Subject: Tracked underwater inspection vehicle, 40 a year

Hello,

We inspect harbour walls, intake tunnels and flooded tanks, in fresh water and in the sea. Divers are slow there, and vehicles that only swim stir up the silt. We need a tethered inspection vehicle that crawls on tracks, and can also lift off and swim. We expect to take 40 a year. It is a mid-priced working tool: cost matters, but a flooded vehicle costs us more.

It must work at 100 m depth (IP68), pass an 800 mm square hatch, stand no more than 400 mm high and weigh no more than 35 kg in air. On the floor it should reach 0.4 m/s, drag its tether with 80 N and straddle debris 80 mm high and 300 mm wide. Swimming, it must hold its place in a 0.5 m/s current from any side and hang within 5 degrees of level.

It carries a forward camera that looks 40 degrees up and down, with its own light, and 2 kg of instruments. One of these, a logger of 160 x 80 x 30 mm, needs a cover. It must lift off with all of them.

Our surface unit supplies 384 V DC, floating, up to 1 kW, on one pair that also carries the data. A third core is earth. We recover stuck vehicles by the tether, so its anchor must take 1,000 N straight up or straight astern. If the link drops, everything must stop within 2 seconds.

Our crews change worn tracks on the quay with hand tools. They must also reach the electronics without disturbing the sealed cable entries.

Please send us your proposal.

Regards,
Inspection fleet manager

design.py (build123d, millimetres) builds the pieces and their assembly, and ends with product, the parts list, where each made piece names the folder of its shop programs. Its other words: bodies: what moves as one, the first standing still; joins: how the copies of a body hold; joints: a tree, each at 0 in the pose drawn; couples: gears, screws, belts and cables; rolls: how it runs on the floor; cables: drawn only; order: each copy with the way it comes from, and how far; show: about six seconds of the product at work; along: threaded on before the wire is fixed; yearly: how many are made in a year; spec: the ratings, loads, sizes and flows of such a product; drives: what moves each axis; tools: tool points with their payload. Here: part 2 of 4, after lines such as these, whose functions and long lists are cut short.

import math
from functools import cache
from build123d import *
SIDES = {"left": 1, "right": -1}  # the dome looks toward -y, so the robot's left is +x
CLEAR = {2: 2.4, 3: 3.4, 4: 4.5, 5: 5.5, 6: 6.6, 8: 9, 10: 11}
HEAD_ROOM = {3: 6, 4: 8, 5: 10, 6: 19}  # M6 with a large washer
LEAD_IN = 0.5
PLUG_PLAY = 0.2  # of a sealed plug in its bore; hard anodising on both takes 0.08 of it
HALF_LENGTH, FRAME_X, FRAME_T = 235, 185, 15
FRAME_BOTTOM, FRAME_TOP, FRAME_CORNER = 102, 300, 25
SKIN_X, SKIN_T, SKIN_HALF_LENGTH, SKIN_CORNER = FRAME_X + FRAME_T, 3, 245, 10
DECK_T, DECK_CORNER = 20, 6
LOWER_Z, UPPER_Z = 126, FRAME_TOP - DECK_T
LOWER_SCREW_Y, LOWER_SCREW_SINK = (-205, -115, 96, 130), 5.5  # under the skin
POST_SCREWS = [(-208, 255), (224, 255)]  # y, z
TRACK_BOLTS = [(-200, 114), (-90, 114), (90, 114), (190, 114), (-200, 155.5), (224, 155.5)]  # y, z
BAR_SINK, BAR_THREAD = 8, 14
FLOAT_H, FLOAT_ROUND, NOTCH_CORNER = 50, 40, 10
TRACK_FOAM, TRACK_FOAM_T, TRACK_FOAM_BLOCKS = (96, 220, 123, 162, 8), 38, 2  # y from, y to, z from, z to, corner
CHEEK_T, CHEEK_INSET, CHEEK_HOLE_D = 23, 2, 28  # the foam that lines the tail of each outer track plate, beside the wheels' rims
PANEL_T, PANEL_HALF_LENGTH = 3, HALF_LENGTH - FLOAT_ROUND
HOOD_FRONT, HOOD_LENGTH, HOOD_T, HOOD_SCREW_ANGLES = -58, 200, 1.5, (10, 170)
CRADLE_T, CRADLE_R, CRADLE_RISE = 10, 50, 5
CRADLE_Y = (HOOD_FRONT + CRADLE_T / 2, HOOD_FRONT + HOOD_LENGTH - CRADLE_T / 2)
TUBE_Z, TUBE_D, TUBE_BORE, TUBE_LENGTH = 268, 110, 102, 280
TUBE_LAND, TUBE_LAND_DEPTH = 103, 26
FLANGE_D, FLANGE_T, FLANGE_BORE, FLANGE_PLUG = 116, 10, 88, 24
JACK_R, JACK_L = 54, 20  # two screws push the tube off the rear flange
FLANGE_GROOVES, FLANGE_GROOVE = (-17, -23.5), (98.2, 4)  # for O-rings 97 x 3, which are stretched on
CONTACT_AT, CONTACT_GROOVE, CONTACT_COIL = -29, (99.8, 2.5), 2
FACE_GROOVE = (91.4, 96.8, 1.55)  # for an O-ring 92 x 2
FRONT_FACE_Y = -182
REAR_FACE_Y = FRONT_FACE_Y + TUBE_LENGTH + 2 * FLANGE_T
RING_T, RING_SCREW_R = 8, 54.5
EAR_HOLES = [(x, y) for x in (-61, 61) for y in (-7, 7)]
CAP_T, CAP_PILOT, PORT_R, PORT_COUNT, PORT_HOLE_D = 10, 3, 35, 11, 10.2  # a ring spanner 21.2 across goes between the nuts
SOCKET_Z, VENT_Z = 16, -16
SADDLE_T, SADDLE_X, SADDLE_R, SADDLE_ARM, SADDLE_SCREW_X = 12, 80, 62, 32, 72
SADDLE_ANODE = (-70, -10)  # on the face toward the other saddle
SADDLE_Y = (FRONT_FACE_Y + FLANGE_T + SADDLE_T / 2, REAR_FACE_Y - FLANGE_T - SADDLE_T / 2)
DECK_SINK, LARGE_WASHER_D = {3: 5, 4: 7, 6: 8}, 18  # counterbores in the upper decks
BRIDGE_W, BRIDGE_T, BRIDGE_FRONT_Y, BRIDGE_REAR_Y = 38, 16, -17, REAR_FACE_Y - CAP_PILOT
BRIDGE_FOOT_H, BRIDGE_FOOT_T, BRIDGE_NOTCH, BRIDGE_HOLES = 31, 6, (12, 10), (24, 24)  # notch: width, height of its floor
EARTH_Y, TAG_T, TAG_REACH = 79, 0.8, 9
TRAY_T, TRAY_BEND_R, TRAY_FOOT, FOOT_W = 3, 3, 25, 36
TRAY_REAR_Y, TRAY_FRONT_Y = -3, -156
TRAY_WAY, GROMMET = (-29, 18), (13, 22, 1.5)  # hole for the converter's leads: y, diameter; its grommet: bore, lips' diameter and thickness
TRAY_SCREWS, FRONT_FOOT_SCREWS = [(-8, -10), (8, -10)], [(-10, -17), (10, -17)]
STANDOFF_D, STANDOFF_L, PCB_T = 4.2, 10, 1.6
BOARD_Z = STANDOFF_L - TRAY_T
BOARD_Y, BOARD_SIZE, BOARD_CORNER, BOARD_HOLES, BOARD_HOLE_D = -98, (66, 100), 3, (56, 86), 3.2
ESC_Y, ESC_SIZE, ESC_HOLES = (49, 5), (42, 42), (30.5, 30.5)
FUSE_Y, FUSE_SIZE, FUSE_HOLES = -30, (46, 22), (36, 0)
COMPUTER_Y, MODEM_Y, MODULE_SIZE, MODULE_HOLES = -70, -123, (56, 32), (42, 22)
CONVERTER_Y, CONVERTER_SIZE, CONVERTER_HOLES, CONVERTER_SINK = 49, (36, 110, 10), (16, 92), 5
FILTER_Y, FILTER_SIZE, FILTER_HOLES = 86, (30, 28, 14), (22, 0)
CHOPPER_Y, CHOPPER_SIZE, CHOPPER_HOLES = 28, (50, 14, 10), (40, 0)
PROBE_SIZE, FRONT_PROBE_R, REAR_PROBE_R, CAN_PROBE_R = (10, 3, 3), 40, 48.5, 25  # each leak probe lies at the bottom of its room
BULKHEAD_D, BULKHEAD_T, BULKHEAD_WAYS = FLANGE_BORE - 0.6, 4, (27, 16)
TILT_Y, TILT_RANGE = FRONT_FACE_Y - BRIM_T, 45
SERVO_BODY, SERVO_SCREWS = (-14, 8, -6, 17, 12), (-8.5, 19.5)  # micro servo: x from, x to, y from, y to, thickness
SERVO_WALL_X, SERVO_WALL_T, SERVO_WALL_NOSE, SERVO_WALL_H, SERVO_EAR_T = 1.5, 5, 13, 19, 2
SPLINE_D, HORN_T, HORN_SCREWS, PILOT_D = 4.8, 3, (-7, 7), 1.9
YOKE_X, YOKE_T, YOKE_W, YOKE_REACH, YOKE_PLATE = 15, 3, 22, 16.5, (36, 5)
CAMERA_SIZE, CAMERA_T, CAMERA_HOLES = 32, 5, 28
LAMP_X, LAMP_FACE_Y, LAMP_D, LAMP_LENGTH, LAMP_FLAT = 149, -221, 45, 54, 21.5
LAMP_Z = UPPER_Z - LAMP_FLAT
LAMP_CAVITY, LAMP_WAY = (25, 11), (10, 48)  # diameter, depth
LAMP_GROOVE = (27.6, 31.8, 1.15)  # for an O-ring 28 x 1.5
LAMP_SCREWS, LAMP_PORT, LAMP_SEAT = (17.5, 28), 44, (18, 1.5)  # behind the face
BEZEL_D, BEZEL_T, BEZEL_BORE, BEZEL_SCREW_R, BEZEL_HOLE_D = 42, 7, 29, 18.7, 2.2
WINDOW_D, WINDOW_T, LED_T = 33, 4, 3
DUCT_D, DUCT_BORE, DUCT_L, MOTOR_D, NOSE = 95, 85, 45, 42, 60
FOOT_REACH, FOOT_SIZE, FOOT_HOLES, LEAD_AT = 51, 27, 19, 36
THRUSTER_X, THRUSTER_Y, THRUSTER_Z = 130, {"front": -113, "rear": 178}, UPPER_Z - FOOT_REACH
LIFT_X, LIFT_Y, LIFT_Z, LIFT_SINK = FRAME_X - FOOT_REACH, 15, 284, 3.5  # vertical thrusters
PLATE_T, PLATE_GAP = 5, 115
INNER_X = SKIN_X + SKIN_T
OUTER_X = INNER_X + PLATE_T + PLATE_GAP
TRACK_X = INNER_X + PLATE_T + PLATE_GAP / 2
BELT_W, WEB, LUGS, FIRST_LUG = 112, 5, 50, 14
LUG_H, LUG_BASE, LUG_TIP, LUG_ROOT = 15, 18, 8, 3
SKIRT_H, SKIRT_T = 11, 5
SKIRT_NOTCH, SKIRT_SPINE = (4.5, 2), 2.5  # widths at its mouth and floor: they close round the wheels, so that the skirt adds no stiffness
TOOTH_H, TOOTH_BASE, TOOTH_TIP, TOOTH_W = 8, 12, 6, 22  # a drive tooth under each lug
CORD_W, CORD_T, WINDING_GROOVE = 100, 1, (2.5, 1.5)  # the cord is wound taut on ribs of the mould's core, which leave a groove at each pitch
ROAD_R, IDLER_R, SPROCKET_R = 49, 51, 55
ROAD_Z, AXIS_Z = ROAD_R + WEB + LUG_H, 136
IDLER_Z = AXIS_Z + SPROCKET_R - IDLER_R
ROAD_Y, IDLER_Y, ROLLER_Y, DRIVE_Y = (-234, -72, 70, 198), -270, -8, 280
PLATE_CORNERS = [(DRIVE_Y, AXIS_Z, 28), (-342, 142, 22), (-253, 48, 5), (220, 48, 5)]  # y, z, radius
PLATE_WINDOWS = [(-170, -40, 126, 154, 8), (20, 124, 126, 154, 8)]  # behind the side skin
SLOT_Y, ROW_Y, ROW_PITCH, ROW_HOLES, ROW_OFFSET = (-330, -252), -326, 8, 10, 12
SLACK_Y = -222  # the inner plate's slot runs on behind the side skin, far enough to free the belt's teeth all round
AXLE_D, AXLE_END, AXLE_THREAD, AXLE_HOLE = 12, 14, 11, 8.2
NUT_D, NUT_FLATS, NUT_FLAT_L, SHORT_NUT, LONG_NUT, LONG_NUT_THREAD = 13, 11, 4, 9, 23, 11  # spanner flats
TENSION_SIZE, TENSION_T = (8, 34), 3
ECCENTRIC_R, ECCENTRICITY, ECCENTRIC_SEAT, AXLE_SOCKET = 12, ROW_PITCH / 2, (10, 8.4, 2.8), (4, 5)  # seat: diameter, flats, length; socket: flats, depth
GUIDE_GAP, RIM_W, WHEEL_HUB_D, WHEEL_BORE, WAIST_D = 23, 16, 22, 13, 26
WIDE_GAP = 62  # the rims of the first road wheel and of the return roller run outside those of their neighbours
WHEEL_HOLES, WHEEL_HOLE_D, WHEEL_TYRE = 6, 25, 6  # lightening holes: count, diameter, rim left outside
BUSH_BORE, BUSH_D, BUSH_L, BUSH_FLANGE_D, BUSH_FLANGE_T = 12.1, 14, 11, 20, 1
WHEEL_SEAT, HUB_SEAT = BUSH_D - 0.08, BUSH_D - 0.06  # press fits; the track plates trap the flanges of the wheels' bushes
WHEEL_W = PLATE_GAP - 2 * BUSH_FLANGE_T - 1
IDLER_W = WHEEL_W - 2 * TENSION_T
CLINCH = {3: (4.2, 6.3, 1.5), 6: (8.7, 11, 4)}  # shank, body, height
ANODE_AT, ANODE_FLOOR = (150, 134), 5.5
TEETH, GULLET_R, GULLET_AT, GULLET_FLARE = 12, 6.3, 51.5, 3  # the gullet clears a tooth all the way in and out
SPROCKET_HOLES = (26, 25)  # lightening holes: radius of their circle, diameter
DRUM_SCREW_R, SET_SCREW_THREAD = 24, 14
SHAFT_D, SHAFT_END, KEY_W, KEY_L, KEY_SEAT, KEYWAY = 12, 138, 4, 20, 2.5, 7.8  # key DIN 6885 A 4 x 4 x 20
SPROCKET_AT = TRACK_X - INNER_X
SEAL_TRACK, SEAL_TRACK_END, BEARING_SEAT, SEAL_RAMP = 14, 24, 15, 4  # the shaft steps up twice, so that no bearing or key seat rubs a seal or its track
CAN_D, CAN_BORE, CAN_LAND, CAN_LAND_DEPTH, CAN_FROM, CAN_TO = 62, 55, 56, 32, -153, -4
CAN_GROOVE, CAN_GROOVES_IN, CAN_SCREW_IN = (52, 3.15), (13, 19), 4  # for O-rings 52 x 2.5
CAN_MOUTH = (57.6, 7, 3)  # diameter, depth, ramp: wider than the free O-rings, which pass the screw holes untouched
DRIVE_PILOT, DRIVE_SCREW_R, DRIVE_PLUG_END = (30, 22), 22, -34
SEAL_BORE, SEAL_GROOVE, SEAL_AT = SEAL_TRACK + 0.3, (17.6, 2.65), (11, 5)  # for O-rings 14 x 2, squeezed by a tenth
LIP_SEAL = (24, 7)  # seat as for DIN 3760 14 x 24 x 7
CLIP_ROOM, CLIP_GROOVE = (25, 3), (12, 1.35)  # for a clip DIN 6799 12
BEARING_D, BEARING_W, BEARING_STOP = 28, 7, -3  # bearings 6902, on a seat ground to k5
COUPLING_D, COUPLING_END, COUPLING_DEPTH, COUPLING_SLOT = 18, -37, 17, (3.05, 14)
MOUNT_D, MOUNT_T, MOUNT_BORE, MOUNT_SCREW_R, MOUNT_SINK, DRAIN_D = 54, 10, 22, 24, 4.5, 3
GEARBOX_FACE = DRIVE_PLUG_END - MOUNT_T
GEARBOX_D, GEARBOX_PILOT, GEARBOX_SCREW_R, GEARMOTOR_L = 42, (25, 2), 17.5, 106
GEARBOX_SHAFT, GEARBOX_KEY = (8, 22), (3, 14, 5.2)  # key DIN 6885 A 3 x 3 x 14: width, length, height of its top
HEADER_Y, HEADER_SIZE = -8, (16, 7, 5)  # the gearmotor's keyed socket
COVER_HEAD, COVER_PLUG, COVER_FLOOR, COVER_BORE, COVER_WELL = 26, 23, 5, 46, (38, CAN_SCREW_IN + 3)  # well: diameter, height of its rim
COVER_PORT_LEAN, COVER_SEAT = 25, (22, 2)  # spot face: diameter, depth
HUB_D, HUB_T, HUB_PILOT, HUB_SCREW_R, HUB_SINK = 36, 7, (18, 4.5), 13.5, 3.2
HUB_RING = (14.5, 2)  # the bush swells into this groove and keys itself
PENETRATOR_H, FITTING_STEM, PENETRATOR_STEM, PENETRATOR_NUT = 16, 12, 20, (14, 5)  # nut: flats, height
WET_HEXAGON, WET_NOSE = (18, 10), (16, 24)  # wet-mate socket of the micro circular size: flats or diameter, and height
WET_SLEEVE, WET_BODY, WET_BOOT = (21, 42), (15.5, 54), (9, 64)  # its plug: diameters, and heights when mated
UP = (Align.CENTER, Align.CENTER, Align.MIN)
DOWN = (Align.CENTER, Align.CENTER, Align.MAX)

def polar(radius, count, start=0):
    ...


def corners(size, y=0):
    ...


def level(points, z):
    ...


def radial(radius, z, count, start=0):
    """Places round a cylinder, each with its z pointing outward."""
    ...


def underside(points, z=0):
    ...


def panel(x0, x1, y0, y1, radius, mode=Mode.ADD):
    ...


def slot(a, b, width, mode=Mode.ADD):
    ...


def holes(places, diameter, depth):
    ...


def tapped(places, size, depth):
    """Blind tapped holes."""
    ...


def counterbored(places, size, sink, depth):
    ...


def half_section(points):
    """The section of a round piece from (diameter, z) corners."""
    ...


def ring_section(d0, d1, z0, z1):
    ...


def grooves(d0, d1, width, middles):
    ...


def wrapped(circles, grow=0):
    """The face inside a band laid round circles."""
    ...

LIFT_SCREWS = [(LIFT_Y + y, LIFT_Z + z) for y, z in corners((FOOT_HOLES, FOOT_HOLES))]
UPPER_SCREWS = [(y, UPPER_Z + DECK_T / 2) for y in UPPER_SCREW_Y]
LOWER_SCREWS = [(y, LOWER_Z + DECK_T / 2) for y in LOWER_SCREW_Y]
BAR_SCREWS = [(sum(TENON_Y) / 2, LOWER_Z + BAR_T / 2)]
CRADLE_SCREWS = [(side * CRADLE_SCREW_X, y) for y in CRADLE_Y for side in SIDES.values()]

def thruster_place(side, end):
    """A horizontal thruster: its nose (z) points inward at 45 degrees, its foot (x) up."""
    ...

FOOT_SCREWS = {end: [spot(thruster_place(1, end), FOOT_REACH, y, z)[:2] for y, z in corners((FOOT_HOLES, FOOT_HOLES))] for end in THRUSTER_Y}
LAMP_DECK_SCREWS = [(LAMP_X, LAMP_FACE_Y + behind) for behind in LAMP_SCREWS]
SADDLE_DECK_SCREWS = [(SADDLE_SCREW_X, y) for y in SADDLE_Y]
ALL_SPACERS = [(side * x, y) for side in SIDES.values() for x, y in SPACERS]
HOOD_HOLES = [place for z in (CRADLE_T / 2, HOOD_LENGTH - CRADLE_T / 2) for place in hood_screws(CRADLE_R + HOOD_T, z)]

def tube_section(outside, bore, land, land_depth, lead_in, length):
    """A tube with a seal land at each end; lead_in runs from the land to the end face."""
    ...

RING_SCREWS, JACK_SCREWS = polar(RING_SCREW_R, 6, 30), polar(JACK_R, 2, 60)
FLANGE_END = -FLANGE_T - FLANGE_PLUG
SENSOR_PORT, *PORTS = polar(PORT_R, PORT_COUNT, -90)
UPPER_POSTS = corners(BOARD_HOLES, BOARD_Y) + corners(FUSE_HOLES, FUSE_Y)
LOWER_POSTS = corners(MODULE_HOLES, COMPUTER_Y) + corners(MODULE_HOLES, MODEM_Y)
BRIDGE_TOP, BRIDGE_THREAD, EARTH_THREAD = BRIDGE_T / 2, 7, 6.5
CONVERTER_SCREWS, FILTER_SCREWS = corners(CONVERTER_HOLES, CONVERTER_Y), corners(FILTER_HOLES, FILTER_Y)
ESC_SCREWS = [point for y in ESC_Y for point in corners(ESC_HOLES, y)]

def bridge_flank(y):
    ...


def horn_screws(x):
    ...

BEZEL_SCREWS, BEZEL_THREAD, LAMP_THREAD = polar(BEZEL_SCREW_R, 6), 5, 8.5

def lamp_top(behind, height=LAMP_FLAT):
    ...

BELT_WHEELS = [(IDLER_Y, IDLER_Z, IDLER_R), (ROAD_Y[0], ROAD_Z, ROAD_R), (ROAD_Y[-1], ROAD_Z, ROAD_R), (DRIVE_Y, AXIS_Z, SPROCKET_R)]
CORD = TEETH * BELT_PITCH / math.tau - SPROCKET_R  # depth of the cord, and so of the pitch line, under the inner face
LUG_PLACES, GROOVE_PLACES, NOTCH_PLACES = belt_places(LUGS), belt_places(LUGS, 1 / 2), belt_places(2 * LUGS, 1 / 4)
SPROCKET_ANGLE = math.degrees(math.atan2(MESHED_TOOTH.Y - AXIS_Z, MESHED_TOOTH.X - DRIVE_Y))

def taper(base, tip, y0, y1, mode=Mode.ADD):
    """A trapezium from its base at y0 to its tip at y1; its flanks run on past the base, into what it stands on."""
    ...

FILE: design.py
def make_belt_cord():
    with BuildPart() as cord:
        with BuildSketch():
            add(wrapped(BELT_WHEELS, CORD + CORD_T / 2))
            add(wrapped(BELT_WHEELS, CORD - CORD_T / 2), mode=Mode.SUBTRACT)
        extrude(amount=CORD_W / 2, both=True)
    return cord.part


def make_belt():
    with BuildPart() as belt:
        with BuildSketch():
            add(wrapped(BELT_WHEELS, WEB))
            with Locations(*LUG_PLACES):
                taper(LUG_BASE, LUG_TIP, WEB, WEB + LUG_H)
            offset(amount=LUG_ROOT)  # out and back, which rounds the roots of the lugs
            offset(amount=-LUG_ROOT)
            add(wrapped(BELT_WHEELS), mode=Mode.SUBTRACT)
            with Locations(*GROOVE_PLACES):
                taper(*WINDING_GROOVE, 0, CORD - CORD_T / 4, Mode.SUBTRACT)
        extrude(amount=BELT_W / 2, both=True)
        with BuildSketch():
            with Locations(*LUG_PLACES):
                taper(TOOTH_BASE, TOOTH_TIP, 0, -TOOTH_H)
        extrude(amount=TOOTH_W / 2, both=True)
        add(make_belt_cord(), mode=Mode.SUBTRACT)
    return belt.part


def make_belt_skirt():
    with BuildPart() as skirt:
        with BuildSketch():
            add(wrapped(BELT_WHEELS))
            add(wrapped(BELT_WHEELS, -SKIRT_H), mode=Mode.SUBTRACT)
            with Locations(*NOTCH_PLACES):
                taper(*SKIRT_NOTCH, -SKIRT_H, -SKIRT_SPINE, Mode.SUBTRACT)
        extrude(amount=SKIRT_T, dir=(0, 0, 1))
    return skirt.part


FIXED_AXLES = [*((y, ROAD_Z) for y in ROAD_Y), (ROLLER_Y, AXIS_Z)]
AXLES = [*FIXED_AXLES, (IDLER_Y, IDLER_Z)]
ROW_POINTS = [(ROW_Y + k * ROW_PITCH, IDLER_Z + z) for z in (-ROW_OFFSET, ROW_OFFSET) for k in range(ROW_HOLES)]
DRIVE_SCREWS, HUB_SCREWS = polar(DRIVE_SCREW_R, 4, 45), polar(HUB_SCREW_R, 3, 90)


def round_drive(points):
    return [(DRIVE_Y + y, AXIS_Z + z) for y, z in points]


def track_plate_outline(slot_end):
    with BuildSketch() as outline:
        add(wrapped(PLATE_CORNERS))
        slot((SLOT_Y[0], IDLER_Z), (slot_end, IDLER_Z), AXLE_HOLE, Mode.SUBTRACT)
        with Locations(*FIXED_AXLES):
            Circle(AXLE_HOLE / 2, mode=Mode.SUBTRACT)
    return outline.sketch


def make_inner_track_plate():
    with BuildPart() as plate:
        extrude(track_plate_outline(SLACK_Y), amount=PLATE_T)
        holes(level(ROW_POINTS, PLATE_T), CLEAR[3], PLATE_T)
        with BuildSketch():
            for window in PLATE_WINDOWS:
                panel(*window)
        extrude(amount=PLATE_T, mode=Mode.SUBTRACT)
        holes([(DRIVE_Y, AXIS_Z, PLATE_T)], DRIVE_PILOT[0] + 0.2, PLATE_T)
        holes(level(round_drive(DRIVE_SCREWS), PLATE_T), CLEAR[4], PLATE_T)
        holes(level(TRACK_BOLTS, PLATE_T), CLINCH[6][0], PLATE_T)
        holes([(*ANODE_AT, PLATE_T)], 4, PLATE_T)
    return plate.part


def make_outer_track_plate():
    with BuildPart() as plate:
        extrude(track_plate_outline(SLOT_Y[1]), amount=PLATE_T)
        holes(level(ROW_POINTS, PLATE_T), CLEAR[3], PLATE_T)
        holes([(DRIVE_Y, AXIS_Z, PLATE_T)], HUB_PILOT[0] + 0.2, PLATE_T)
        holes(level(round_drive(HUB_SCREWS), PLATE_T), 3, PLATE_T)
    return plate.part


def make_foam_cheek():
    front, _, _, top, corner = TRACK_FOAM
    (tail_y, tail_z, tail_r), *_, (heel_y, heel_z, heel_r) = PLATE_CORNERS
    bottom = heel_z - heel_r + CHEEK_INSET + corner
    with BuildPart() as cheek:
        with BuildSketch():
            add(wrapped([(tail_y, tail_z, tail_r - CHEEK_INSET), (front + corner, top - corner, corner), (front + corner, bottom, corner), (heel_y - corner, bottom, corner)]))
        extrude(amount=CHEEK_T)
        holes(level([(DRIVE_Y, AXIS_Z), (ROAD_Y[-1], ROAD_Z)], CHEEK_T), CHEEK_HOLE_D, CHEEK_T)
    return cheek.part


TENSION_HOLES, TENSION_Y = corners((0, 2 * ROW_OFFSET)), IDLER_Y + ECCENTRIC_R + TENSION_SIZE[0] / 2


def make_tension_plate():
    with BuildPart() as plate:
        with BuildSketch():
            RectangleRounded(*TENSION_SIZE, 2)
        extrude(amount=TENSION_T)
        holes(level(TENSION_HOLES, TENSION_T), 3, TENSION_T)
    return plate.part


def make_eccentric():
    diameter, flats, _ = ECCENTRIC_SEAT
    with BuildSketch() as hole:
        Circle(diameter / 2 + 0.1)
        Rectangle(2 * diameter, flats + 0.2, mode=Mode.INTERSECT)
    with BuildPart() as eccentric:
        with BuildSketch():
            with Locations((0, ECCENTRICITY)):
                Circle(ECCENTRIC_R)
            add(hole.sketch, mode=Mode.SUBTRACT)
        extrude(amount=TENSION_T)
    return eccentric.part


def both_ends(half):
    """A section that is the same at each end, from its corners at positive z."""
    return half + [(d, -z) for d, z in reversed(half)]


AXLE_TIP = PLATE_GAP / 2 + AXLE_END
AXLE_HALF = [(0, AXLE_TIP), (6.4, AXLE_TIP), (8, AXLE_TIP - 0.8), (8, PLATE_GAP / 2), (AXLE_D - 0.6, PLATE_GAP / 2), (AXLE_D, PLATE_GAP / 2 - 0.3)]


def make_axle():
    with BuildPart() as axle:
        revolve(half_section(both_ends(AXLE_HALF)), Axis.Z)
    return axle.part


IDLER_SHOULDER = PLATE_GAP / 2 - TENSION_T
SEAT_END = IDLER_SHOULDER + ECCENTRIC_SEAT[2]
IDLER_AXLE_HALF = [*AXLE_HALF[:3], (8, SEAT_END), (ECCENTRIC_SEAT[0], SEAT_END), (ECCENTRIC_SEAT[0], IDLER_SHOULDER), (AXLE_D - 0.6, IDLER_SHOULDER), (AXLE_D, IDLER_SHOULDER - 0.3)]
SOCKET_PILOT = (AXLE_SOCKET[0], AXLE_SOCKET[1] + 2)


def make_idler_axle():
    with BuildPart() as axle:
        revolve(half_section(both_ends(IDLER_AXLE_HALF)), Axis.Z)
        with Locations(*[(0, side * (ECCENTRIC_SEAT[1] + AXLE_D) / 2, end * (IDLER_SHOULDER + TENSION_T / 2)) for side in (1, -1) for end in (1, -1)]):
            Box(AXLE_D, AXLE_D, TENSION_T, mode=Mode.SUBTRACT)
        key_socket(AXLE_SOCKET[0], AXLE_TIP, AXLE_SOCKET[1])
        holes([(0, 0, AXLE_TIP)], *SOCKET_PILOT)
    return axle.part


def nut_section(length):
    return [(0, 0), (NUT_D, 0), (NUT_D, length - LEAD_IN), (NUT_D - 1, length), (0, length)]


def spanner_flats(length):
    with Locations(*[(0, side * (NUT_FLATS + NUT_D) / 2, length) for side in (-1, 1)]):
        Box(NUT_D, NUT_D, NUT_FLAT_L, align=DOWN, mode=Mode.SUBTRACT)


def make_short_axle_nut():
    with BuildPart() as nut:
        revolve(half_section(nut_section(SHORT_NUT)), Axis.Z)
        holes(underside([(0, 0)]), 8, SHORT_NUT)
        spanner_flats(SHORT_NUT)
    return nut.part


def make_long_axle_nut():
    with BuildPart() as nut:
        revolve(half_section(nut_section(LONG_NUT)), Axis.Z)
        tapped(underside([(0, 0)]), 8, LONG_NUT_THREAD)
        spanner_flats(LONG_NUT)
    return nut.part


def wheel_outside(radius, width, gap):
    rim = gap / 2 + RIM_W
    return [(WHEEL_HUB_D, width / 2), (WHEEL_HUB_D, rim), (2 * radius - 2, rim), (2 * radius, rim - 1), (2 * radius, gap / 2), (WAIST_D, gap / 2)]


def wheel_holes(radius):
    return polar(radius - WHEEL_TYRE - WHEEL_HOLE_D / 2, WHEEL_HOLES)


def wheel_bore(width):
    return [(BUSH_D + 1, width / 2), (WHEEL_SEAT, width / 2 - LEAD_IN), (WHEEL_SEAT, width / 2 - BUSH_L - 1), (WHEEL_BORE, width / 2 - BUSH_L - 1)]


def spool(radius, width, gap=GUIDE_GAP):
    """A wheel with two rims, between which the belt's teeth run."""
    with BuildPart() as wheel:
        revolve(half_section(both_ends(wheel_outside(radius, width, gap)) + both_ends(wheel_bore(width))[::-1]), Axis.Z)
        holes(level(wheel_holes(radius), width / 2), WHEEL_HOLE_D, width)
    return wheel.part


def make_road_wheel():
    return spool(ROAD_R, WHEEL_W)


def make_front_road_wheel():
    return spool(ROAD_R, WHEEL_W, WIDE_GAP)


def make_return_roller():
    return spool(SPROCKET_R, WHEEL_W, WIDE_GAP)


def make_idler():
    return spool(IDLER_R, IDLER_W)


# Track drive
DRUM_SCREWS, SPROCKET_WINDOWS = polar(DRUM_SCREW_R, 3, 60), polar(SPROCKET_HOLES[0], 3)[1:]
SPROCKET_BORE, GULLET_FLOOR = SHAFT_D + 0.03, GULLET_AT - GULLET_R
KEY_TOP = SHAFT_D / 2 - KEY_SEAT + KEY_W
SET_SCREW_CLEARING = GULLET_FLOOR - KEYWAY - SET_SCREW_THREAD


def sprocket_outline():
    flare = math.radians(GULLET_FLARE)
    start = (GULLET_AT - GULLET_R * math.sin(flare), GULLET_R * math.cos(flare))
    end = (start[0] + 2 * GULLET_R * math.cos(flare), start[1] + 2 * GULLET_R * math.sin(flare))
    with BuildSketch() as gullet:
        with BuildLine():
            ThreePointArc(start, (GULLET_FLOOR, 0), (start[0], -start[1]))
            Polyline(start, end, (end[0], -end[1]), (start[0], -start[1]))
        make_face()
    with BuildSketch() as outline:
        Circle(SPROCKET_R)
        with PolarLocations(0, TEETH):
            add(gullet.sketch, mode=Mode.SUBTRACT)
        fillet([v for v in outline.vertices() if math.hypot(v.X, v.Y) > SPROCKET_R - 0.01], 2)
    return outline.sketch


def make_sprocket():
    top = GUIDE_GAP / 2
    with BuildPart() as sprocket:
        extrude(sprocket_outline(), amount=top, both=True)
        holes([(0, 0, top)], SPROCKET_BORE, GUIDE_GAP)
        Box(KEYWAY, KEY_W, GUIDE_GAP, align=(Align.MIN, Align.CENTER, Align.CENTER), mode=Mode.SUBTRACT)
        holes(level(DRUM_SCREWS, top), 5, GUIDE_GAP)
        holes(level(SPROCKET_WINDOWS, top), SPROCKET_HOLES[1], GUIDE_GAP)
        holes(radial(GULLET_AT, 0, 1), CLEAR[5], GULLET_R + SET_SCREW_CLEARING)
        holes(radial(GULLET_AT, 0, 1), 5, GULLET_AT - SHAFT_D / 4)
    return sprocket.part


DRUM_SECTION = [(SHAFT_D + 0.2, 0), (2 * SPROCKET_R, 0), (2 * SPROCKET_R, RIM_W - 1), (2 * SPROCKET_R - 2, RIM_W), (SHAFT_D + 0.2, RIM_W)]


def make_drum():
    with BuildPart() as drum:
        revolve(half_section(DRUM_SECTION), Axis.Z)
        holes(level(DRUM_SCREWS, RIM_W), CLEAR[5], RIM_W)
        Box(KEYWAY, KEY_W + 1, RIM_W, align=(Align.MIN, Align.CENTER, Align.MIN), mode=Mode.SUBTRACT)  # passes over the key
    return drum.part


SHAFT_SHOULDER = BEARING_STOP - 2 * BEARING_W
SHAFT_STEPS = [(SHAFT_D, SEAL_TRACK_END + SEAL_RAMP), (SEAL_TRACK, SEAL_TRACK_END), (SEAL_TRACK, BEARING_STOP), (BEARING_SEAT - 0.6, BEARING_STOP), (BEARING_SEAT, BEARING_STOP - LEAD_IN), (BEARING_SEAT, SHAFT_SHOULDER)]
SHAFT_OUTSIDE = [(SHAFT_D - 1.2, SHAFT_END), (SHAFT_D, SHAFT_END - 1.6), *SHAFT_STEPS, (COUPLING_D, SHAFT_SHOULDER), (COUPLING_D, COUPLING_END + LEAD_IN), (COUPLING_D - 1, COUPLING_END)]
COUPLING_BORE, CENTRE_D = GEARBOX_SHAFT[0] + 0.03, 3


def make_output_shaft():
    with BuildPart() as shaft:
        revolve(half_section([(0, SHAFT_END), *SHAFT_OUTSIDE, (0, COUPLING_END)]), Axis.Z)
        holes(underside([(0, 0)], COUPLING_END), COUPLING_BORE, COUPLING_DEPTH)
        grooves(CLIP_GROOVE[0], COUPLING_D, CLIP_GROOVE[1], [BEARING_STOP + CLIP_GROOVE[1] / 2])
        with BuildSketch(Plane.YZ.offset(SHAFT_D / 2)):
            with Locations((0, SPROCKET_AT)):
                SlotOverall(KEY_L, KEY_W, rotation=90)
        extrude(amount=-KEY_SEAT, mode=Mode.SUBTRACT)
        with BuildSketch(Plane.YZ):
            slot((0, COUPLING_END), (0, COUPLING_END + COUPLING_SLOT[1] - COUPLING_SLOT[0] / 2), COUPLING_SLOT[0])
        extrude(amount=COUPLING_D, mode=Mode.SUBTRACT)  # takes the gearbox's key
    return shaft.part


CAN_PLUG_D, CAN_COLLAR_D = CAN_LAND - PLUG_PLAY, CAN_MOUTH[0] - PLUG_PLAY


def can_plug(length):
    """A plug for the can, from its tip to the can's end face at 0."""
    return [(CAN_PLUG_D - 2, length), (CAN_PLUG_D, length - 1), (CAN_PLUG_D, CAN_MOUTH[1] + 0.5), (CAN_COLLAR_D, CAN_MOUTH[1] - 0.2), (CAN_COLLAR_D, 0), (CAN_D, 0)]


DRIVE_GROOVES, LIP_SEAL_AT = [CAN_TO - depth for depth in CAN_GROOVES_IN], DRIVE_PILOT[1] - LIP_SEAL[1]
DRIVE_FLANGE_NOSE = [(DRIVE_PILOT[0] - 1, DRIVE_PILOT[1]), (DRIVE_PILOT[0], DRIVE_PILOT[1] - LEAD_IN), (DRIVE_PILOT[0], 0), (CAN_D - 1, 0), (CAN_D, -LEAD_IN)]
DRIVE_FLANGE_PLUG = [(d, CAN_TO - z) for d, z in can_plug(CAN_TO - DRIVE_PLUG_END)]
DRIVE_FLANGE_BORE = [(BEARING_D + 1, DRIVE_PLUG_END), (BEARING_D, DRIVE_PLUG_END + LEAD_IN), (BEARING_D, BEARING_STOP), (CLIP_ROOM[0], BEARING_STOP),
                     (CLIP_ROOM[0], BEARING_STOP + CLIP_ROOM[1]), (SEAL_BORE + 1, BEARING_STOP + CLIP_ROOM[1]), (SEAL_BORE, BEARING_STOP + CLIP_ROOM[1] + LEAD_IN), (SEAL_BORE, LIP_SEAL_AT)]
LIP_SEAL_SEAT = [(LIP_SEAL[0], LIP_SEAL_AT), (LIP_SEAL[0], DRIVE_PILOT[1] - 1), (LIP_SEAL[0] + 0.6, DRIVE_PILOT[1])]
MOUNT_SCREWS, GEARBOX_SCREWS = polar(MOUNT_SCREW_R, 4, 20), polar(GEARBOX_SCREW_R, 4, 45)
DRIVE_THREAD, MOUNT_THREAD, CAN_THREAD = 8.2, 7, 6.5


def make_drive_flange():
    with BuildPart() as flange:
        revolve(half_section(DRIVE_FLANGE_NOSE + DRIVE_FLANGE_PLUG[::-1] + DRIVE_FLANGE_BORE + LIP_SEAL_SEAT), Axis.Z)
        grooves(CAN_GROOVE[0], CAN_D, CAN_GROOVE[1], DRIVE_GROOVES)
        grooves(SHAFT_D, *SEAL_GROOVE, SEAL_AT)
        tapped(DRIVE_SCREWS, 4, DRIVE_THREAD)
        tapped(underside(MOUNT_SCREWS, DRIVE_PLUG_END), 3, MOUNT_THREAD)
        tapped(radial(CAN_COLLAR_D / 2, CAN_TO - CAN_SCREW_IN, 3, 90), 3, CAN_THREAD)
    return flange.part


MOUNT_SPIGOT = [(BEARING_D - 1.1, SHAFT_SHOULDER), (BEARING_D - 0.1, SHAFT_SHOULDER - LEAD_IN), (BEARING_D - 0.1, DRIVE_PLUG_END), (MOUNT_D, DRIVE_PLUG_END)]
MOUNT_RECESS = [(GEARBOX_PILOT[0] + 1.1, GEARBOX_FACE), (GEARBOX_PILOT[0] + 0.1, GEARBOX_FACE + LEAD_IN), (GEARBOX_PILOT[0] + 0.1, GEARBOX_FACE + GEARBOX_PILOT[1] + 0.5),
                (MOUNT_BORE, GEARBOX_FACE + GEARBOX_PILOT[1] + 0.5)]
MOUNT_HEAD_ROOM, MOUNT_HEAD_DEPTH = 7.5, SHAFT_SHOULDER - DRIVE_PLUG_END + MOUNT_SINK
DRAIN = radial(MOUNT_D / 2, DRIVE_PLUG_END - MOUNT_SINK, 1, 270)  # leads a leak from the shaft down to the probe


def make_motor_mount():
    with BuildPart() as mount:
        revolve(half_section([*MOUNT_SPIGOT, (MOUNT_D, GEARBOX_FACE), *MOUNT_RECESS, (MOUNT_BORE, SHAFT_SHOULDER)]), Axis.Z)
        holes(level(GEARBOX_SCREWS, DRIVE_PLUG_END), CLEAR[4], MOUNT_T)
        holes(level(GEARBOX_SCREWS, SHAFT_SHOULDER), MOUNT_HEAD_ROOM, MOUNT_HEAD_DEPTH)
        holes(level(MOUNT_SCREWS, DRIVE_PLUG_END), CLEAR[3], MOUNT_T)
        holes(DRAIN, DRAIN_D, MOUNT_D / 2)
    return mount.part


CAN_LENGTH = CAN_TO - CAN_FROM
CAN_LEAD_IN = [(CAN_LAND, CAN_MOUTH[1] + CAN_MOUTH[2]), CAN_MOUTH[:2], (CAN_MOUTH[0], LEAD_IN), (CAN_MOUTH[0] + 1, 0)]
CAN_SECTION = tube_section(CAN_D, CAN_BORE, CAN_LAND, CAN_LAND_DEPTH, CAN_LEAD_IN, CAN_LENGTH)


def make_motor_can():
    with BuildPart() as can:
        revolve(half_section(CAN_SECTION), Axis.Z)
        for z in (CAN_SCREW_IN, CAN_LENGTH - CAN_SCREW_IN):
            holes(radial(CAN_D / 2, z, 3, 90), CLEAR[3], CAN_D - CAN_BORE)
    return can.part


COVER_INSIDE, COVER_PORT_AT, COVER_SEAT_R = COVER_FLOOR - COVER_HEAD, -COVER_HEAD / 2, CAN_D / 2 - COVER_SEAT[1]
WELL_LEAD_IN = [(COVER_WELL[0] + 2, COVER_WELL[1]), (COVER_WELL[0], COVER_WELL[1] - 1)]
COVER_HOLLOW = [(COVER_BORE, COVER_PLUG), (COVER_BORE, COVER_WELL[1]), *WELL_LEAD_IN, (COVER_WELL[0], COVER_INSIDE)]  # room for the motor's end, its plug and a loop of its cores
COVER_PORTS = {lean: radial(COVER_SEAT_R, COVER_PORT_AT, 1, 90 + lean * COVER_PORT_LEAN)[0] for lean in (1, -1)}


def make_motor_cover():
    with BuildPart() as cover:
        revolve(half_section([*can_plug(COVER_PLUG), (CAN_D, 1 - COVER_HEAD), (CAN_D - 2, -COVER_HEAD), (0, -COVER_HEAD), (0, COVER_INSIDE), *COVER_HOLLOW[::-1]]), Axis.Z)
        grooves(CAN_GROOVE[0], CAN_D, CAN_GROOVE[1], CAN_GROOVES_IN)
        holes([place * Pos(0, 0, COVER_SEAT[1]) for place in COVER_PORTS.values()], *COVER_SEAT)
        holes(COVER_PORTS.values(), 10, FITTING_STEM)  # M10
        tapped(radial(CAN_COLLAR_D / 2, CAN_SCREW_IN, 3, 90), 3, CAN_THREAD)
    return cover.part


HUB_PILOT_SIDE = [(HUB_PILOT[0] - 1, -HUB_PILOT[1]), (HUB_PILOT[0], LEAD_IN - HUB_PILOT[1]), (HUB_PILOT[0], 0), (HUB_D, 0)]


def make_hub():
    with BuildPart() as hub:
        revolve(half_section([*HUB_PILOT_SIDE, (HUB_D, HUB_T - LEAD_IN), (HUB_D - 1, HUB_T), (BUSH_D + 1, HUB_T), (HUB_SEAT, HUB_T - LEAD_IN), (HUB_SEAT, -HUB_PILOT[1])]), Axis.Z)
        grooves(SHAFT_D, *HUB_RING, [0])
        counterbored(level(HUB_SCREWS, HUB_T), 3, HUB_SINK, HUB_T)
    return hub.part


# Standard parts
def hexagon(flats):
    with BuildSketch() as face:
        RegularPolygon(flats / 2, 6, major_radius=False)
    return face.sketch


def key_socket(flats, z, depth):
    extrude(Pos(0, 0, z) * hexagon(flats), amount=-depth, mode=Mode.SUBTRACT)


def shank(size, length):
    return [(size, 0.12 * size - length), (0.76 * size, -length), (0, -length)]

def make_cap_screw(size, length):
    head, key = {2: (3.8, 1.5), 3: (5.5, 2.5), 4: (7, 3), 5: (8.5, 4), 6: (10, 5)}[size]
    with BuildPart() as screw:
        revolve(half_section([(0, size), (0.9 * head, size), (head, 0.9 * size), (head, 0), (size, 0), *shank(size, length)]), Axis.Z)
        key_socket(key, size, 0.55 * size)
    return screw.part


def make_button_screw(size, length):
    head, key = {3: (5.7, 2), 5: (9.5, 3)}[size]
    height = 0.55 * size
    with BuildPart() as screw:
        with BuildSketch(Plane.XZ):
            with BuildLine():
                Polyline((head / 2, 0.15 * height), (head / 2, 0), (size / 2, 0), *[(d / 2, z) for d, z in shank(size, length)], (0, height), (0.22 * head, height))
                RadiusArc((0.22 * head, height), (head / 2, 0.15 * height), 0.6 * head)
            make_face()
        revolve(axis=Axis.Z)
        key_socket(key, height, 0.6 * height)
    return screw.part


def make_countersunk_screw(size, length):
    with BuildPart() as screw:
        revolve(half_section([(0, 0), (2.24 * size, 0), (size, -0.62 * size), *shank(size, length)]), Axis.Z)
        key_socket(2, 0, 0.4 * size)
    return screw.part


def make_set_screw(size, length):
    with BuildPart() as screw:
        revolve(half_section([(0, 0), (size, 0), *shank(size, length)]), Axis.Z)
        key_socket(size / 2, 0, 0.39 * length)
    return screw.part


def make_tapping_screw(length):
    with BuildPart() as screw:
        revolve(half_section([(0, 1.8), (2.8, 1.8), (4.2, 1), (4.2, 0), (2.2, 0), (2.2, 1.8 - length), (0.4, -length), (0, -length)]), Axis.Z)
    return screw.part


def make_ring(bore, outside, height):
    with BuildPart() as ring:
        revolve(ring_section(bore, outside, 0, height), Axis.Z)
    return ring.part


def make_o_ring(bore, cord):
    with BuildPart() as ring:
        Torus((bore + cord) / 2, cord / 2)
    return ring.part


def make_clinch_nut(size):
    neck, body, height = CLINCH[size]
    with BuildPart() as nut:
        revolve(half_section([(size, -0.9), (neck, -0.9), (neck, 0), (body, 0), (body, height), (size, height)]), Axis.Z)
    return nut.part


def make_earth_tag():
    with BuildPart() as tag:
        with BuildSketch():
            Circle(4)
            slot((0, 0), (0, TAG_REACH), 4)
            Circle(2.15, mode=Mode.SUBTRACT)
        extrude(amount=TAG_T)
    return tag.part


def make_grommet():
    bore, lips, thick = GROMMET
    waist = [(lips, thick), (lips, 0), (TRAY_WAY[1], 0), (TRAY_WAY[1], -TRAY_T), (lips, -TRAY_T), (lips, -TRAY_T - thick)]
    with BuildPart() as grommet:
        revolve(half_section([(bore, thick), *waist, (bore, -TRAY_T - thick)]), Axis.Z)
    return grommet.part


def make_penetrator_nut():
    flats, height = PENETRATOR_NUT
    with BuildPart() as nut:
        extrude(hexagon(flats), amount=height)
        holes([(0, 0, height)], 10, height)
    return nut.part


def make_shaft_clip():
    with BuildPart() as clip:
        with BuildSketch():
            Circle(11.5)
            Circle(CLIP_GROOVE[0] / 2, mode=Mode.SUBTRACT)
            Rectangle(12, 10.2, align=(Align.MIN, Align.CENTER), mode=Mode.SUBTRACT)
        extrude(amount=1.3)
    return clip.part


def make_lip_seal():
    """A short lip, which the case supports close to the shaft."""
    diameter, width = LIP_SEAL
    with BuildPart() as seal:
        revolve(half_section([(SEAL_BORE + 0.2, 0), (diameter - 0.6, 0), (diameter, LEAD_IN), (diameter, width), (diameter - 4, width), (diameter - 4, 3.5), (SEAL_TRACK + 2, 3.5),
                              (SEAL_TRACK + 2, width - 1.5), (SEAL_TRACK, width - 1.5), (SEAL_TRACK, 3.5), (SEAL_BORE + 0.2, 2)]), Axis.Z)
    return seal.part


def make_contact_spring():
    """The room that its coils fill, as it lies squeezed in its groove."""
    height = (TUBE_LAND - CONTACT_GROOVE[0]) / 2
    with BuildPart() as spring:
        with BuildSketch(Plane.XZ):
            with Locations(((CONTACT_GROOVE[0] + height) / 2, 0)):
                RectangleRounded(height, CONTACT_COIL, 0.4 * height)
        revolve(axis=Axis.Z)
    return spring.part


def make_key():
    with BuildPart() as key:
        with BuildSketch(Plane.YZ.offset(KEY_TOP)):
            SlotOverall(KEY_L, KEY_W, rotation=90)
        extrude(amount=-KEY_W)
    return key.part


def make_bush():
    with BuildPart() as bush:
        revolve(half_section([(BUSH_BORE, -BUSH_L), (BUSH_D - 0.6, -BUSH_L), (BUSH_D, LEAD_IN - BUSH_L), (BUSH_D, 0), (BUSH_FLANGE_D, 0), (BUSH_FLANGE_D, BUSH_FLANGE_T), (BUSH_BORE, BUSH_FLANGE_T)]), Axis.Z)
    return bush.part


def make_float_spacer():
    with BuildPart() as spacer:
        extrude(hexagon(5.5), amount=FLOAT_H)
        Cylinder(1.5, 8, align=DOWN)
        holes([(0, 0, FLOAT_H)], 3, 8)
    return spacer.part


def make_lifting_point():
    """Its body turns on the bolt, and its ring folds over, so that it follows a pull from any side."""
    with BuildPart() as point:
        Cylinder(14, 14, align=UP)
        Cylinder(5, 24, align=DOWN)
        with Locations((0, 0, 24)):
            Torus(17.5, 5, rotation=(90, 0, 0))
    return point.part


def make_eye_nut():
    with BuildPart() as nut:
        extrude(hexagon(17), amount=10)
        holes([(0, 0, 10)], 10, 10)
    return nut.part


def make_anode():
    with BuildPart() as anode:
        revolve(half_section([(CLEAR[4], 0), (26, 0), (22, 10), (HEAD_ROOM[4], 10), (HEAD_ROOM[4], ANODE_FLOOR), (CLEAR[4], ANODE_FLOOR)]), Axis.Z)
    return anode.part


# Bought units
def bulkhead_fitting(size, neck, height, bore=0, stem=FITTING_STEM, head=None):
    """A hexagon-headed fitting with an O-ring groove under its head."""
    flats, head_height = head or (size + 3, 8)
    with BuildPart() as fitting:
        Cylinder(size / 2 + 3, 2.5, align=UP)
        extrude(hexagon(flats), amount=head_height)
        Cylinder(neck / 2, height, align=UP)
        Cylinder(size / 2, stem, align=DOWN)
        revolve(ring_section(size, size + 4, 0, 1.2), Axis.Z, mode=Mode.SUBTRACT)
        if bore:
            holes([(0, 0, height)], bore, height + stem)
    return fitting.part


def make_penetrator():
    return bulkhead_fitting(10, 11, PENETRATOR_H, 6.4, PENETRATOR_STEM)


def make_lamp_penetrator():
    return bulkhead_fitting(10, 11, PENETRATOR_H, 6.4)


def make_motor_socket():
    return bulkhead_fitting(10, *WET_NOSE, head=WET_HEXAGON)


def make_motor_plug():
    """Its locking sleeve screws onto the socket's nose."""
    foot = WET_HEXAGON[1]
    with BuildPart() as plug:
        revolve(half_section([(0, foot), (WET_SLEEVE[0], foot), WET_SLEEVE, (WET_BODY[0], WET_SLEEVE[1]), WET_BODY, WET_BOOT, (0, WET_BOOT[1])]), Axis.Z)
        holes(underside([(0, 0)], foot), WET_NOSE[0], WET_NOSE[1] - foot + 1)
    return plug.part


def make_depth_sensor():
    return bulkhead_fitting(10, 8, 10)


def make_vent_plug():
    return bulkhead_fitting(10, 12, 14)


def make_tether_socket():
    return bulkhead_fitting(12, 14, 32)


def make_thruster():
    """Duct, spokes, motor pod and foot; z points to the nose, x to the foot."""
    half = DUCT_L / 2
    with BuildPart() as thruster:
        with BuildSketch(Plane.XZ):
            with BuildLine():
                Polyline((DUCT_D / 2 - 3, half), (DUCT_BORE / 2, half - 8), (DUCT_BORE / 2, -half), (DUCT_BORE / 2 + 2, -half))
                ThreePointArc((DUCT_BORE / 2 + 2, -half), (DUCT_D / 2 - 0.7, 0), (DUCT_D / 2, half - 1.5))
                ThreePointArc((DUCT_D / 2, half - 1.5), (DUCT_D / 2 - 1.3, half + 0.5), (DUCT_D / 2 - 3, half))
            make_face()
            with BuildLine():
                Polyline((MOTOR_D / 2, NOSE - 12), (MOTOR_D / 2, 10), (0, 10), (0, NOSE), (MOTOR_D / 2 - 12, NOSE))
                RadiusArc((MOTOR_D / 2 - 12, NOSE), (MOTOR_D / 2, NOSE - 12), 12)
            make_face()
        revolve(axis=Axis.Z)
        with Locations((0, 0, half - 6)):
            with PolarLocations((MOTOR_D + DUCT_BORE) / 4, 8):
                Box((DUCT_BORE - MOTOR_D) / 2 + 4, 3, 8)
        with Locations((FOOT_REACH, 0, 0)):
            Box(FOOT_REACH - DUCT_BORE / 2 - 0.5, FOOT_SIZE, FOOT_SIZE, align=(Align.MAX, Align.CENTER, Align.CENTER))
        with Locations(*radial(MOTOR_D / 2 + 2, LEAD_AT, 1)):
            Cylinder(5, 6, align=DOWN)
        holes([Pos(FOOT_REACH, y, z) * Rot(0, 90, 0) for y, z in corners((FOOT_HOLES, FOOT_HOLES))], 3, 6.5)
        holes(underside([(0, 0)], 10), 6.1, 25)
    return thruster.part


def make_propeller(hand):
    """The rotor bell with its shaft and three blades; hand is 1 or -1."""
    with BuildPart() as propeller:
        with BuildSketch(Plane.XY.offset(-12)) as blade:
            Polygon((14, -2), (38, -2), (41, -1), (41, 1), (38, 2), (14, 2), align=None)
        twisted = Solid.extrude_linear_with_rotation(blade.sketch.face(), (0, 0, 0), (0, 0, 20), 55 * hand)
        with PolarLocations(0, 3):
            add(twisted)
        revolve(half_section([(0, 35), (6, 35), (6, 9.5), (MOTOR_D - 2, 9.5), (MOTOR_D - 2, -14), (30, -24), (12, -30), (0, -30)]), Axis.Z)
    return propeller.part


def make_gearmotor():
    with BuildPart() as motor:
        revolve(half_section([(0, GEARBOX_PILOT[1]), GEARBOX_PILOT, (GEARBOX_PILOT[0], 0), (GEARBOX_D, 0), (GEARBOX_D, -48), (38, -48), (38, -98), (34, -98), (34, -GEARMOTOR_L), (0, -GEARMOTOR_L)]), Axis.Z)
        holes([(0, 0, GEARBOX_PILOT[1])], GEARBOX_SHAFT[0] + 0.1, GEARBOX_PILOT[1] + 14)
        holes(GEARBOX_SCREWS, 4, 8)
        with Locations((0, HEADER_Y, -GEARMOTOR_L)):
            Box(*HEADER_SIZE, align=DOWN)
    return motor.part


def make_gearmotor_shaft():
    (diameter, length), (key_w, key_l, key_top) = GEARBOX_SHAFT, GEARBOX_KEY
    with BuildPart() as shaft:
        revolve(half_section([(0, -14), (diameter, -14), (diameter, length - LEAD_IN), (diameter - 1, length), (0, length)]), Axis.Z)
        with BuildSketch(Plane.YZ):
            with Locations((0, length - 2 - key_l / 2)):
                SlotOverall(key_l, key_w, rotation=90)
        extrude(amount=key_top)
    return shaft.part


def make_window():
    with BuildPart() as window:
        Cylinder(WINDOW_D / 2, WINDOW_T, align=UP)
    return window.part


def make_led_module():
    with BuildPart() as led:
        Cylinder(LAMP_CAVITY[0] / 2 - 0.2, LED_T, align=UP)
        Cylinder(5, LED_T + 6, align=UP)
        fillet(led.edges().sort_by(Axis.Z)[-1], 4)
    return led.part


def make_reflector():
    diameter, height = LAMP_CAVITY[0] - 0.3, LAMP_CAVITY[1] - LED_T
    with BuildPart() as reflector:
        revolve(half_section([(11, 0), (diameter, 0), (diameter, height), (diameter - 1, height)]), Axis.Z)
    return reflector.part


def circuit_module(size, pattern, parts):
    """A bought board with the block that its parts fill."""
    with BuildPart() as module:
        with BuildSketch():
            RectangleRounded(*size, 3)
        extrude(amount=PCB_T)
        Box(*parts, align=UP)
        holes(level(corners(pattern), PCB_T), BOARD_HOLE_D, PCB_T)
    return module.part


def make_speed_controller():
    return circuit_module(ESC_SIZE, ESC_HOLES, (40, 22, 7))


def make_fuse_board():
    return circuit_module(FUSE_SIZE, FUSE_HOLES, (28, 22, 20))


def make_computer():
    return circuit_module(MODULE_SIZE, MODULE_HOLES, (34, 30, 8))


def make_modem():
    return circuit_module(MODULE_SIZE, MODULE_HOLES, (34, 30, 12))


def make_converter():
    with BuildPart() as converter:
        Box(*CONVERTER_SIZE, align=DOWN)
        holes(corners(CONVERTER_HOLES), 3, 7)
    return converter.part


def potted_module(size, pattern):
    with BuildPart() as module:
        Box(*size, align=UP)
        holes(level(corners(pattern), size[2]), CLEAR[3], size[2])
    return module.part


def make_line_filter():
    return potted_module(FILTER_SIZE, FILTER_HOLES)


def make_brake_chopper():
    return potted_module(CHOPPER_SIZE, CHOPPER_HOLES)


def make_leak_probe():
    with BuildPart() as probe:
        Box(*PROBE_SIZE, align=UP)
    return probe.part


def make_servo():
    """The output axis is x; z points forward."""
    x0, x1, front, back, thick = SERVO_BODY
    with BuildPart() as servo:
        with Locations(((x0 + x1) / 2, 0, -(front + back) / 2)):
            Box(x1 - x0, thick, back - front)
        with Locations((SERVO_WALL_X, 0, -(front + back) / 2)):
            Box(SERVO_EAR_T, thick, back - front + 10, align=(Align.MIN, Align.CENTER, Align.CENTER))
        with Locations(*radial(YOKE_X - HORN_T - 0.5, 0, 1)):
            Cylinder(5.8, 5, align=DOWN)
        holes(radial(YOKE_X - HORN_T - 0.5, 0, 1), SPLINE_D + 0.1, 7.5)
        holes([Pos(SERVO_WALL_X + SERVO_EAR_T, 0, -y) * Rot(0, 90, 0) for y in SERVO_SCREWS], CLEAR[2], SERVO_EAR_T)
    return servo.part


def make_servo_horn():
    """The servo's output spline with the aluminium horn that is sold on it."""
    with BuildPart() as horn:
        with BuildSketch(Plane.YZ.offset(YOKE_X)):
            Circle(4.5)
            slot(*[(y, 0) for y in HORN_SCREWS], 6)
        extrude(amount=-HORN_T)
        with Locations(*radial(YOKE_X, 0, 1)):
            Cylinder(SPLINE_D / 2, HORN_T + 8, align=DOWN)
        holes(horn_screws(YOKE_X), 2, HORN_T)
    return horn.part


def make_camera():
    with BuildPart() as camera:
        with BuildSketch():
            RectangleRounded(CAMERA_SIZE + 2, CAMERA_SIZE + 2, 2)
        extrude(amount=CAMERA_T)
        Cylinder(7, 15, align=UP)
        holes([(0, 0, 15)], 10, 1)
        holes(level(corners((CAMERA_HOLES, CAMERA_HOLES)), CAMERA_T), CLEAR[2], CAMERA_T)
    return camera.part


# Where the copies stand
def outward(side, x, y=0, z=0):
    """A place on that side of the robot, with its z pointing outward and its y up."""
    return Plane((side * x, y, z), x_dir=(0, side, 0), z_dir=(side, 0, 0)).location


def inward(side, x, y, z):
    return outward(side, x, y, z) * FLIP


def upright(side, x, thickness):
    """A flat piece that is the same on both sides, from x outward."""
    return Plane.YZ.offset(x if side > 0 else -x - thickness).location


def forward(y, x=0, z=TUBE_Z):
    return Plane((x, y, z), x_dir=(1, 0, 0), z_dir=(0, -1, 0)).location


def rearward(y):
    return Plane((0, y, TUBE_Z), x_dir=(-1, 0, 0), z_dir=(0, 1, 0)).location


def on(place, points, z=0):
    return [place * Pos(x, y, z) for x, y in points]


def each_side(places):
    return [place for side in SIDES.values() for place in places(side)]


def drive(side, z=0):
    return outward(side, INNER_X + z, DRIVE_Y, AXIS_Z)


def rotor(side, z=0):
    return drive(side, z) * Rot(0, 0, (SPROCKET_ANGLE if side > 0 else 180 - SPROCKET_ANGLE) % (360 / TEETH))


def lamp(side, z=0):
    return forward(LAMP_FACE_Y - z, side * LAMP_X, LAMP_Z)


def lamp_port(side):
    return lamp(side) * lamp_top(LAMP_PORT, LAMP_FLAT - LAMP_SEAT[1])


def motor_port(side):
    return drive(side, CAN_FROM) * COVER_PORTS[side]


def vent_port(side):
    return drive(side, CAN_FROM) * COVER_PORTS[-side]


def port(side, use):
    """Where a lead of that side enters the rear cap: x and height from the axis."""
    x, z = PORTS[LEADS.index(use)]
    return side * x, z


def cap_port(x, z):
    return rearward(REAR_FACE_Y + CAP_T) * Pos(-x, z)


def deck_screws(side, points, size):
    return [Pos(side * x, y, FRAME_TOP - DECK_SINK[size]) for x, y in points]


def wheel_bushes(side):
    widths = [WHEEL_W] * len(FIXED_AXLES) + [IDLER_W]
    return [place for axle, width in zip(AXLES, widths) for place in (outward(side, TRACK_X + width / 2, *axle), inward(side, TRACK_X - width / 2, *axle))]


FLIP, AXIS = Rot(180, 0, 0), Pos(0, 0, TUBE_Z)
FRONT, REAR, TILT = forward(FRONT_FACE_Y), rearward(REAR_FACE_Y), forward(TILT_Y)
OUTER_FACE, FLOAT_TOP, WASHER_T = OUTER_X + PLATE_T, FRAME_TOP + FLOAT_H, 1.6
CAMERA = TILT * Pos(0, 0, YOKE_REACH + YOKE_PLATE[1])
EARTH, CHOPPER = AXIS * bridge_flank(EARTH_Y), AXIS * bridge_flank(CHOPPER_Y)
UNDER_Z = TUBE_Z - STANDOFF_L
HOOD = forward(HOOD_FRONT + HOOD_LENGTH, z=LOWER_Z + DECK_T)
LEADS = ("motor", "rear", "lamp", "front", "lift")  # from the bottom of the cap upward
THRUSTERS = {f"{name} {end} thruster": thruster_place(side, end) for name, side in SIDES.items() for end in THRUSTER_Y}
THRUSTERS |= {f"{name} lift thruster": Pos(side * LIFT_X, LIFT_Y, LIFT_Z) * Rot(0, 0, 90 - 90 * side) for name, side in SIDES.items()}
CLOCKWISE, ANTICLOCKWISE = ["left front thruster", "right rear thruster", "left lift thruster"], ["right front thruster", "left rear thruster", "right lift thruster"]
PENETRATORS = each_side(lambda s: [cap_port(*port(s, use)) for use in LEADS])
CAP_FITTINGS = [*PENETRATORS, cap_port(*SENSOR_PORT), cap_port(0, VENT_Z)]
SADDLES = [forward(SADDLE_Y[0] + SADDLE_T / 2), rearward(SADDLE_Y[1] - SADDLE_T / 2)]
ANODES = each_side(lambda s: [outward(s, INNER_X + PLATE_T, *ANODE_AT)]) + [saddle * underside([SADDLE_ANODE])[0] for saddle in SADDLES]

PLACES = {
    "Side skin": each_side(lambda s: [upright(s, SKIN_X, SKIN_T)]),
    "Deck screw": each_side(lambda s: [outward(s, SKIN_X - LOWER_SCREW_SINK, *p) for p in LOWER_SCREWS]),
    "Skin screw": each_side(lambda s: [outward(s, INNER_X, *p) for p in UPPER_SCREWS]),
    "Post screw": each_side(lambda s: [outward(s, INNER_X, *p) for p in POST_SCREWS]),
    "Bar washer": each_side(lambda s: [outward(s, SKIN_X - BAR_SINK, *p) for p in BAR_SCREWS]),
    "Cradle plate": [forward(y + CRADLE_T / 2, z=LOWER_Z + DECK_T) for y in CRADLE_Y],
    "Hood screw": [HOOD * place for place in HOOD_HOLES],
    "Cradle screw": underside(CRADLE_SCREWS, LOWER_Z),
    "Float spacer": on(Pos(0, 0, FRAME_TOP), ALL_SPACERS),
    "Panel screw": on(Pos(0, 0, FLOAT_TOP + PANEL_T), ALL_SPACERS),
    "Tube O-ring": [end * Pos(0, 0, z) for end in (FRONT, REAR) for z in FLANGE_GROOVES],
    "Contact spring": [end * Pos(0, 0, CONTACT_AT) for end in (FRONT, REAR)],
    "Face O-ring": [end * Pos(0, 0, -FACE_GROOVE[2] / 2) for end in (FRONT, REAR)],
    "Ring screw": on(FRONT, RING_SCREWS, RING_T),
    "Cap screw": on(REAR, RING_SCREWS, CAP_T),
    "Jack screw": on(REAR, JACK_SCREWS, JACK_L - FLANGE_T),
    "Front ear screw": on(FRONT, EAR_HOLES, RING_T),
    "Rear ear screw": on(REAR, EAR_HOLES),
    "Saddle": SADDLES,
    "Saddle washer": each_side(lambda s: deck_screws(s, SADDLE_DECK_SCREWS, 6)),
    "Penetrator": PENETRATORS,
    "Penetrator nut": [place * Pos(0, 0, -CAP_T - CAP_PILOT) * FLIP for place in PENETRATORS],
    "Lamp penetrator": each_side(lambda s: [lamp_port(s)]),
    "Motor socket": each_side(lambda s: [motor_port(s)]),
    "Vent plug": [CAP_FITTINGS[-1], *each_side(lambda s: [vent_port(s)])],
    "Port O-ring": [place * Pos(0, 0, 0.6) for place in CAP_FITTINGS + each_side(lambda s: [lamp_port(s), motor_port(s), vent_port(s)])],
    "Leak probe": [rearward(TRAY_FRONT_Y) * Pos(0, -FRONT_PROBE_R), REAR * underside([(0, -REAR_PROBE_R)], FLANGE_END)[0],
                   *each_side(lambda s: [drive(s) * underside([(0, -CAN_PROBE_R)], GEARBOX_FACE)[0]])],
    "Bridge screw": on(forward(BRIDGE_REAR_Y - BRIDGE_FOOT_T), corners(BRIDGE_HOLES)),
    "Standoff": on(AXIS, UPPER_POSTS, -TRAY_T) + underside(LOWER_POSTS, TUBE_Z),
    "Board screw": on(AXIS, UPPER_POSTS, BOARD_Z + PCB_T) + underside(LOWER_POSTS, UNDER_Z - PCB_T),
    "Tray nut": on(rearward(TRAY_FRONT_Y + TRAY_T), FRONT_FOOT_SCREWS),
    "Tray screw": underside(TRAY_SCREWS, TUBE_Z - TRAY_T),
    "Bulkhead screw": on(forward(TRAY_FRONT_Y - BULKHEAD_T), FRONT_FOOT_SCREWS),
    "Converter screw": on(AXIS, CONVERTER_SCREWS, BRIDGE_TOP - CONVERTER_SINK),
    "Speed controller": [AXIS * Pos(0, y, BRIDGE_TOP) for y in ESC_Y],
    "Controller screw": on(AXIS, ESC_SCREWS, BRIDGE_TOP + PCB_T),
    "Filter screw": on(AXIS, FILTER_SCREWS, BRIDGE_TOP + FILTER_SIZE[2]),
    "Chopper screw": on(CHOPPER, corners(CHOPPER_HOLES), CHOPPER_SIZE[2]),
    "Servo screw": [outward(1, SERVO_WALL_X + SERVO_EAR_T, TILT_Y + y, TUBE_Z) for y in SERVO_SCREWS],
    "Yoke screw": [TILT * place for place in horn_screws(YOKE_X + YOKE_T)],
    "Camera screw": on(CAMERA, corners((CAMERA_HOLES, CAMERA_HOLES)), CAMERA_T),
    "Lamp body": each_side(lambda s: [lamp(s)]),
    "Lamp O-ring": each_side(lambda s: [lamp(s, -LAMP_GROOVE[2] / 2)]),
    "Lamp gasket": each_side(lambda s: [lamp(s, WINDOW_T)]),
    "LED module": each_side(lambda s: [lamp(s, -LAMP_CAVITY[1])]),
    "Reflector": each_side(lambda s: [lamp(s, LED_T - LAMP_CAVITY[1])]),
    "Bezel screw": each_side(lambda s: on(lamp(s), BEZEL_SCREWS, BEZEL_T)),
    "Lamp screw": each_side(lambda s: deck_screws(s, LAMP_DECK_SCREWS, 4)),
    "Thruster screw": each_side(lambda s: deck_screws(s, FOOT_SCREWS["front"] + FOOT_SCREWS["rear"], 3)),
    "Lift screw": each_side(lambda s: [outward(s, SKIN_X - LIFT_SINK, *p) for p in LIFT_SCREWS]),
    "Belt": each_side(lambda s: [Plane.YZ.offset(s * TRACK_X).location]),
    "Belt skirt": each_side(lambda s: [upright(s, x, SKIRT_T) for x in (TRACK_X - BELT_W / 2, TRACK_X + BELT_W / 2 - SKIRT_T)]),
    "Inner track plate": each_side(lambda s: [upright(s, INNER_X, PLATE_T)]),
    "Outer track plate": each_side(lambda s: [upright(s, OUTER_X, PLATE_T)]),
    "Track nut": each_side(lambda s: [outward(s, INNER_X + PLATE_T, *p) for p in TRACK_BOLTS]),
    "Track washer": each_side(lambda s: [inward(s, FRAME_X, *p) for p in TRACK_BOLTS]),
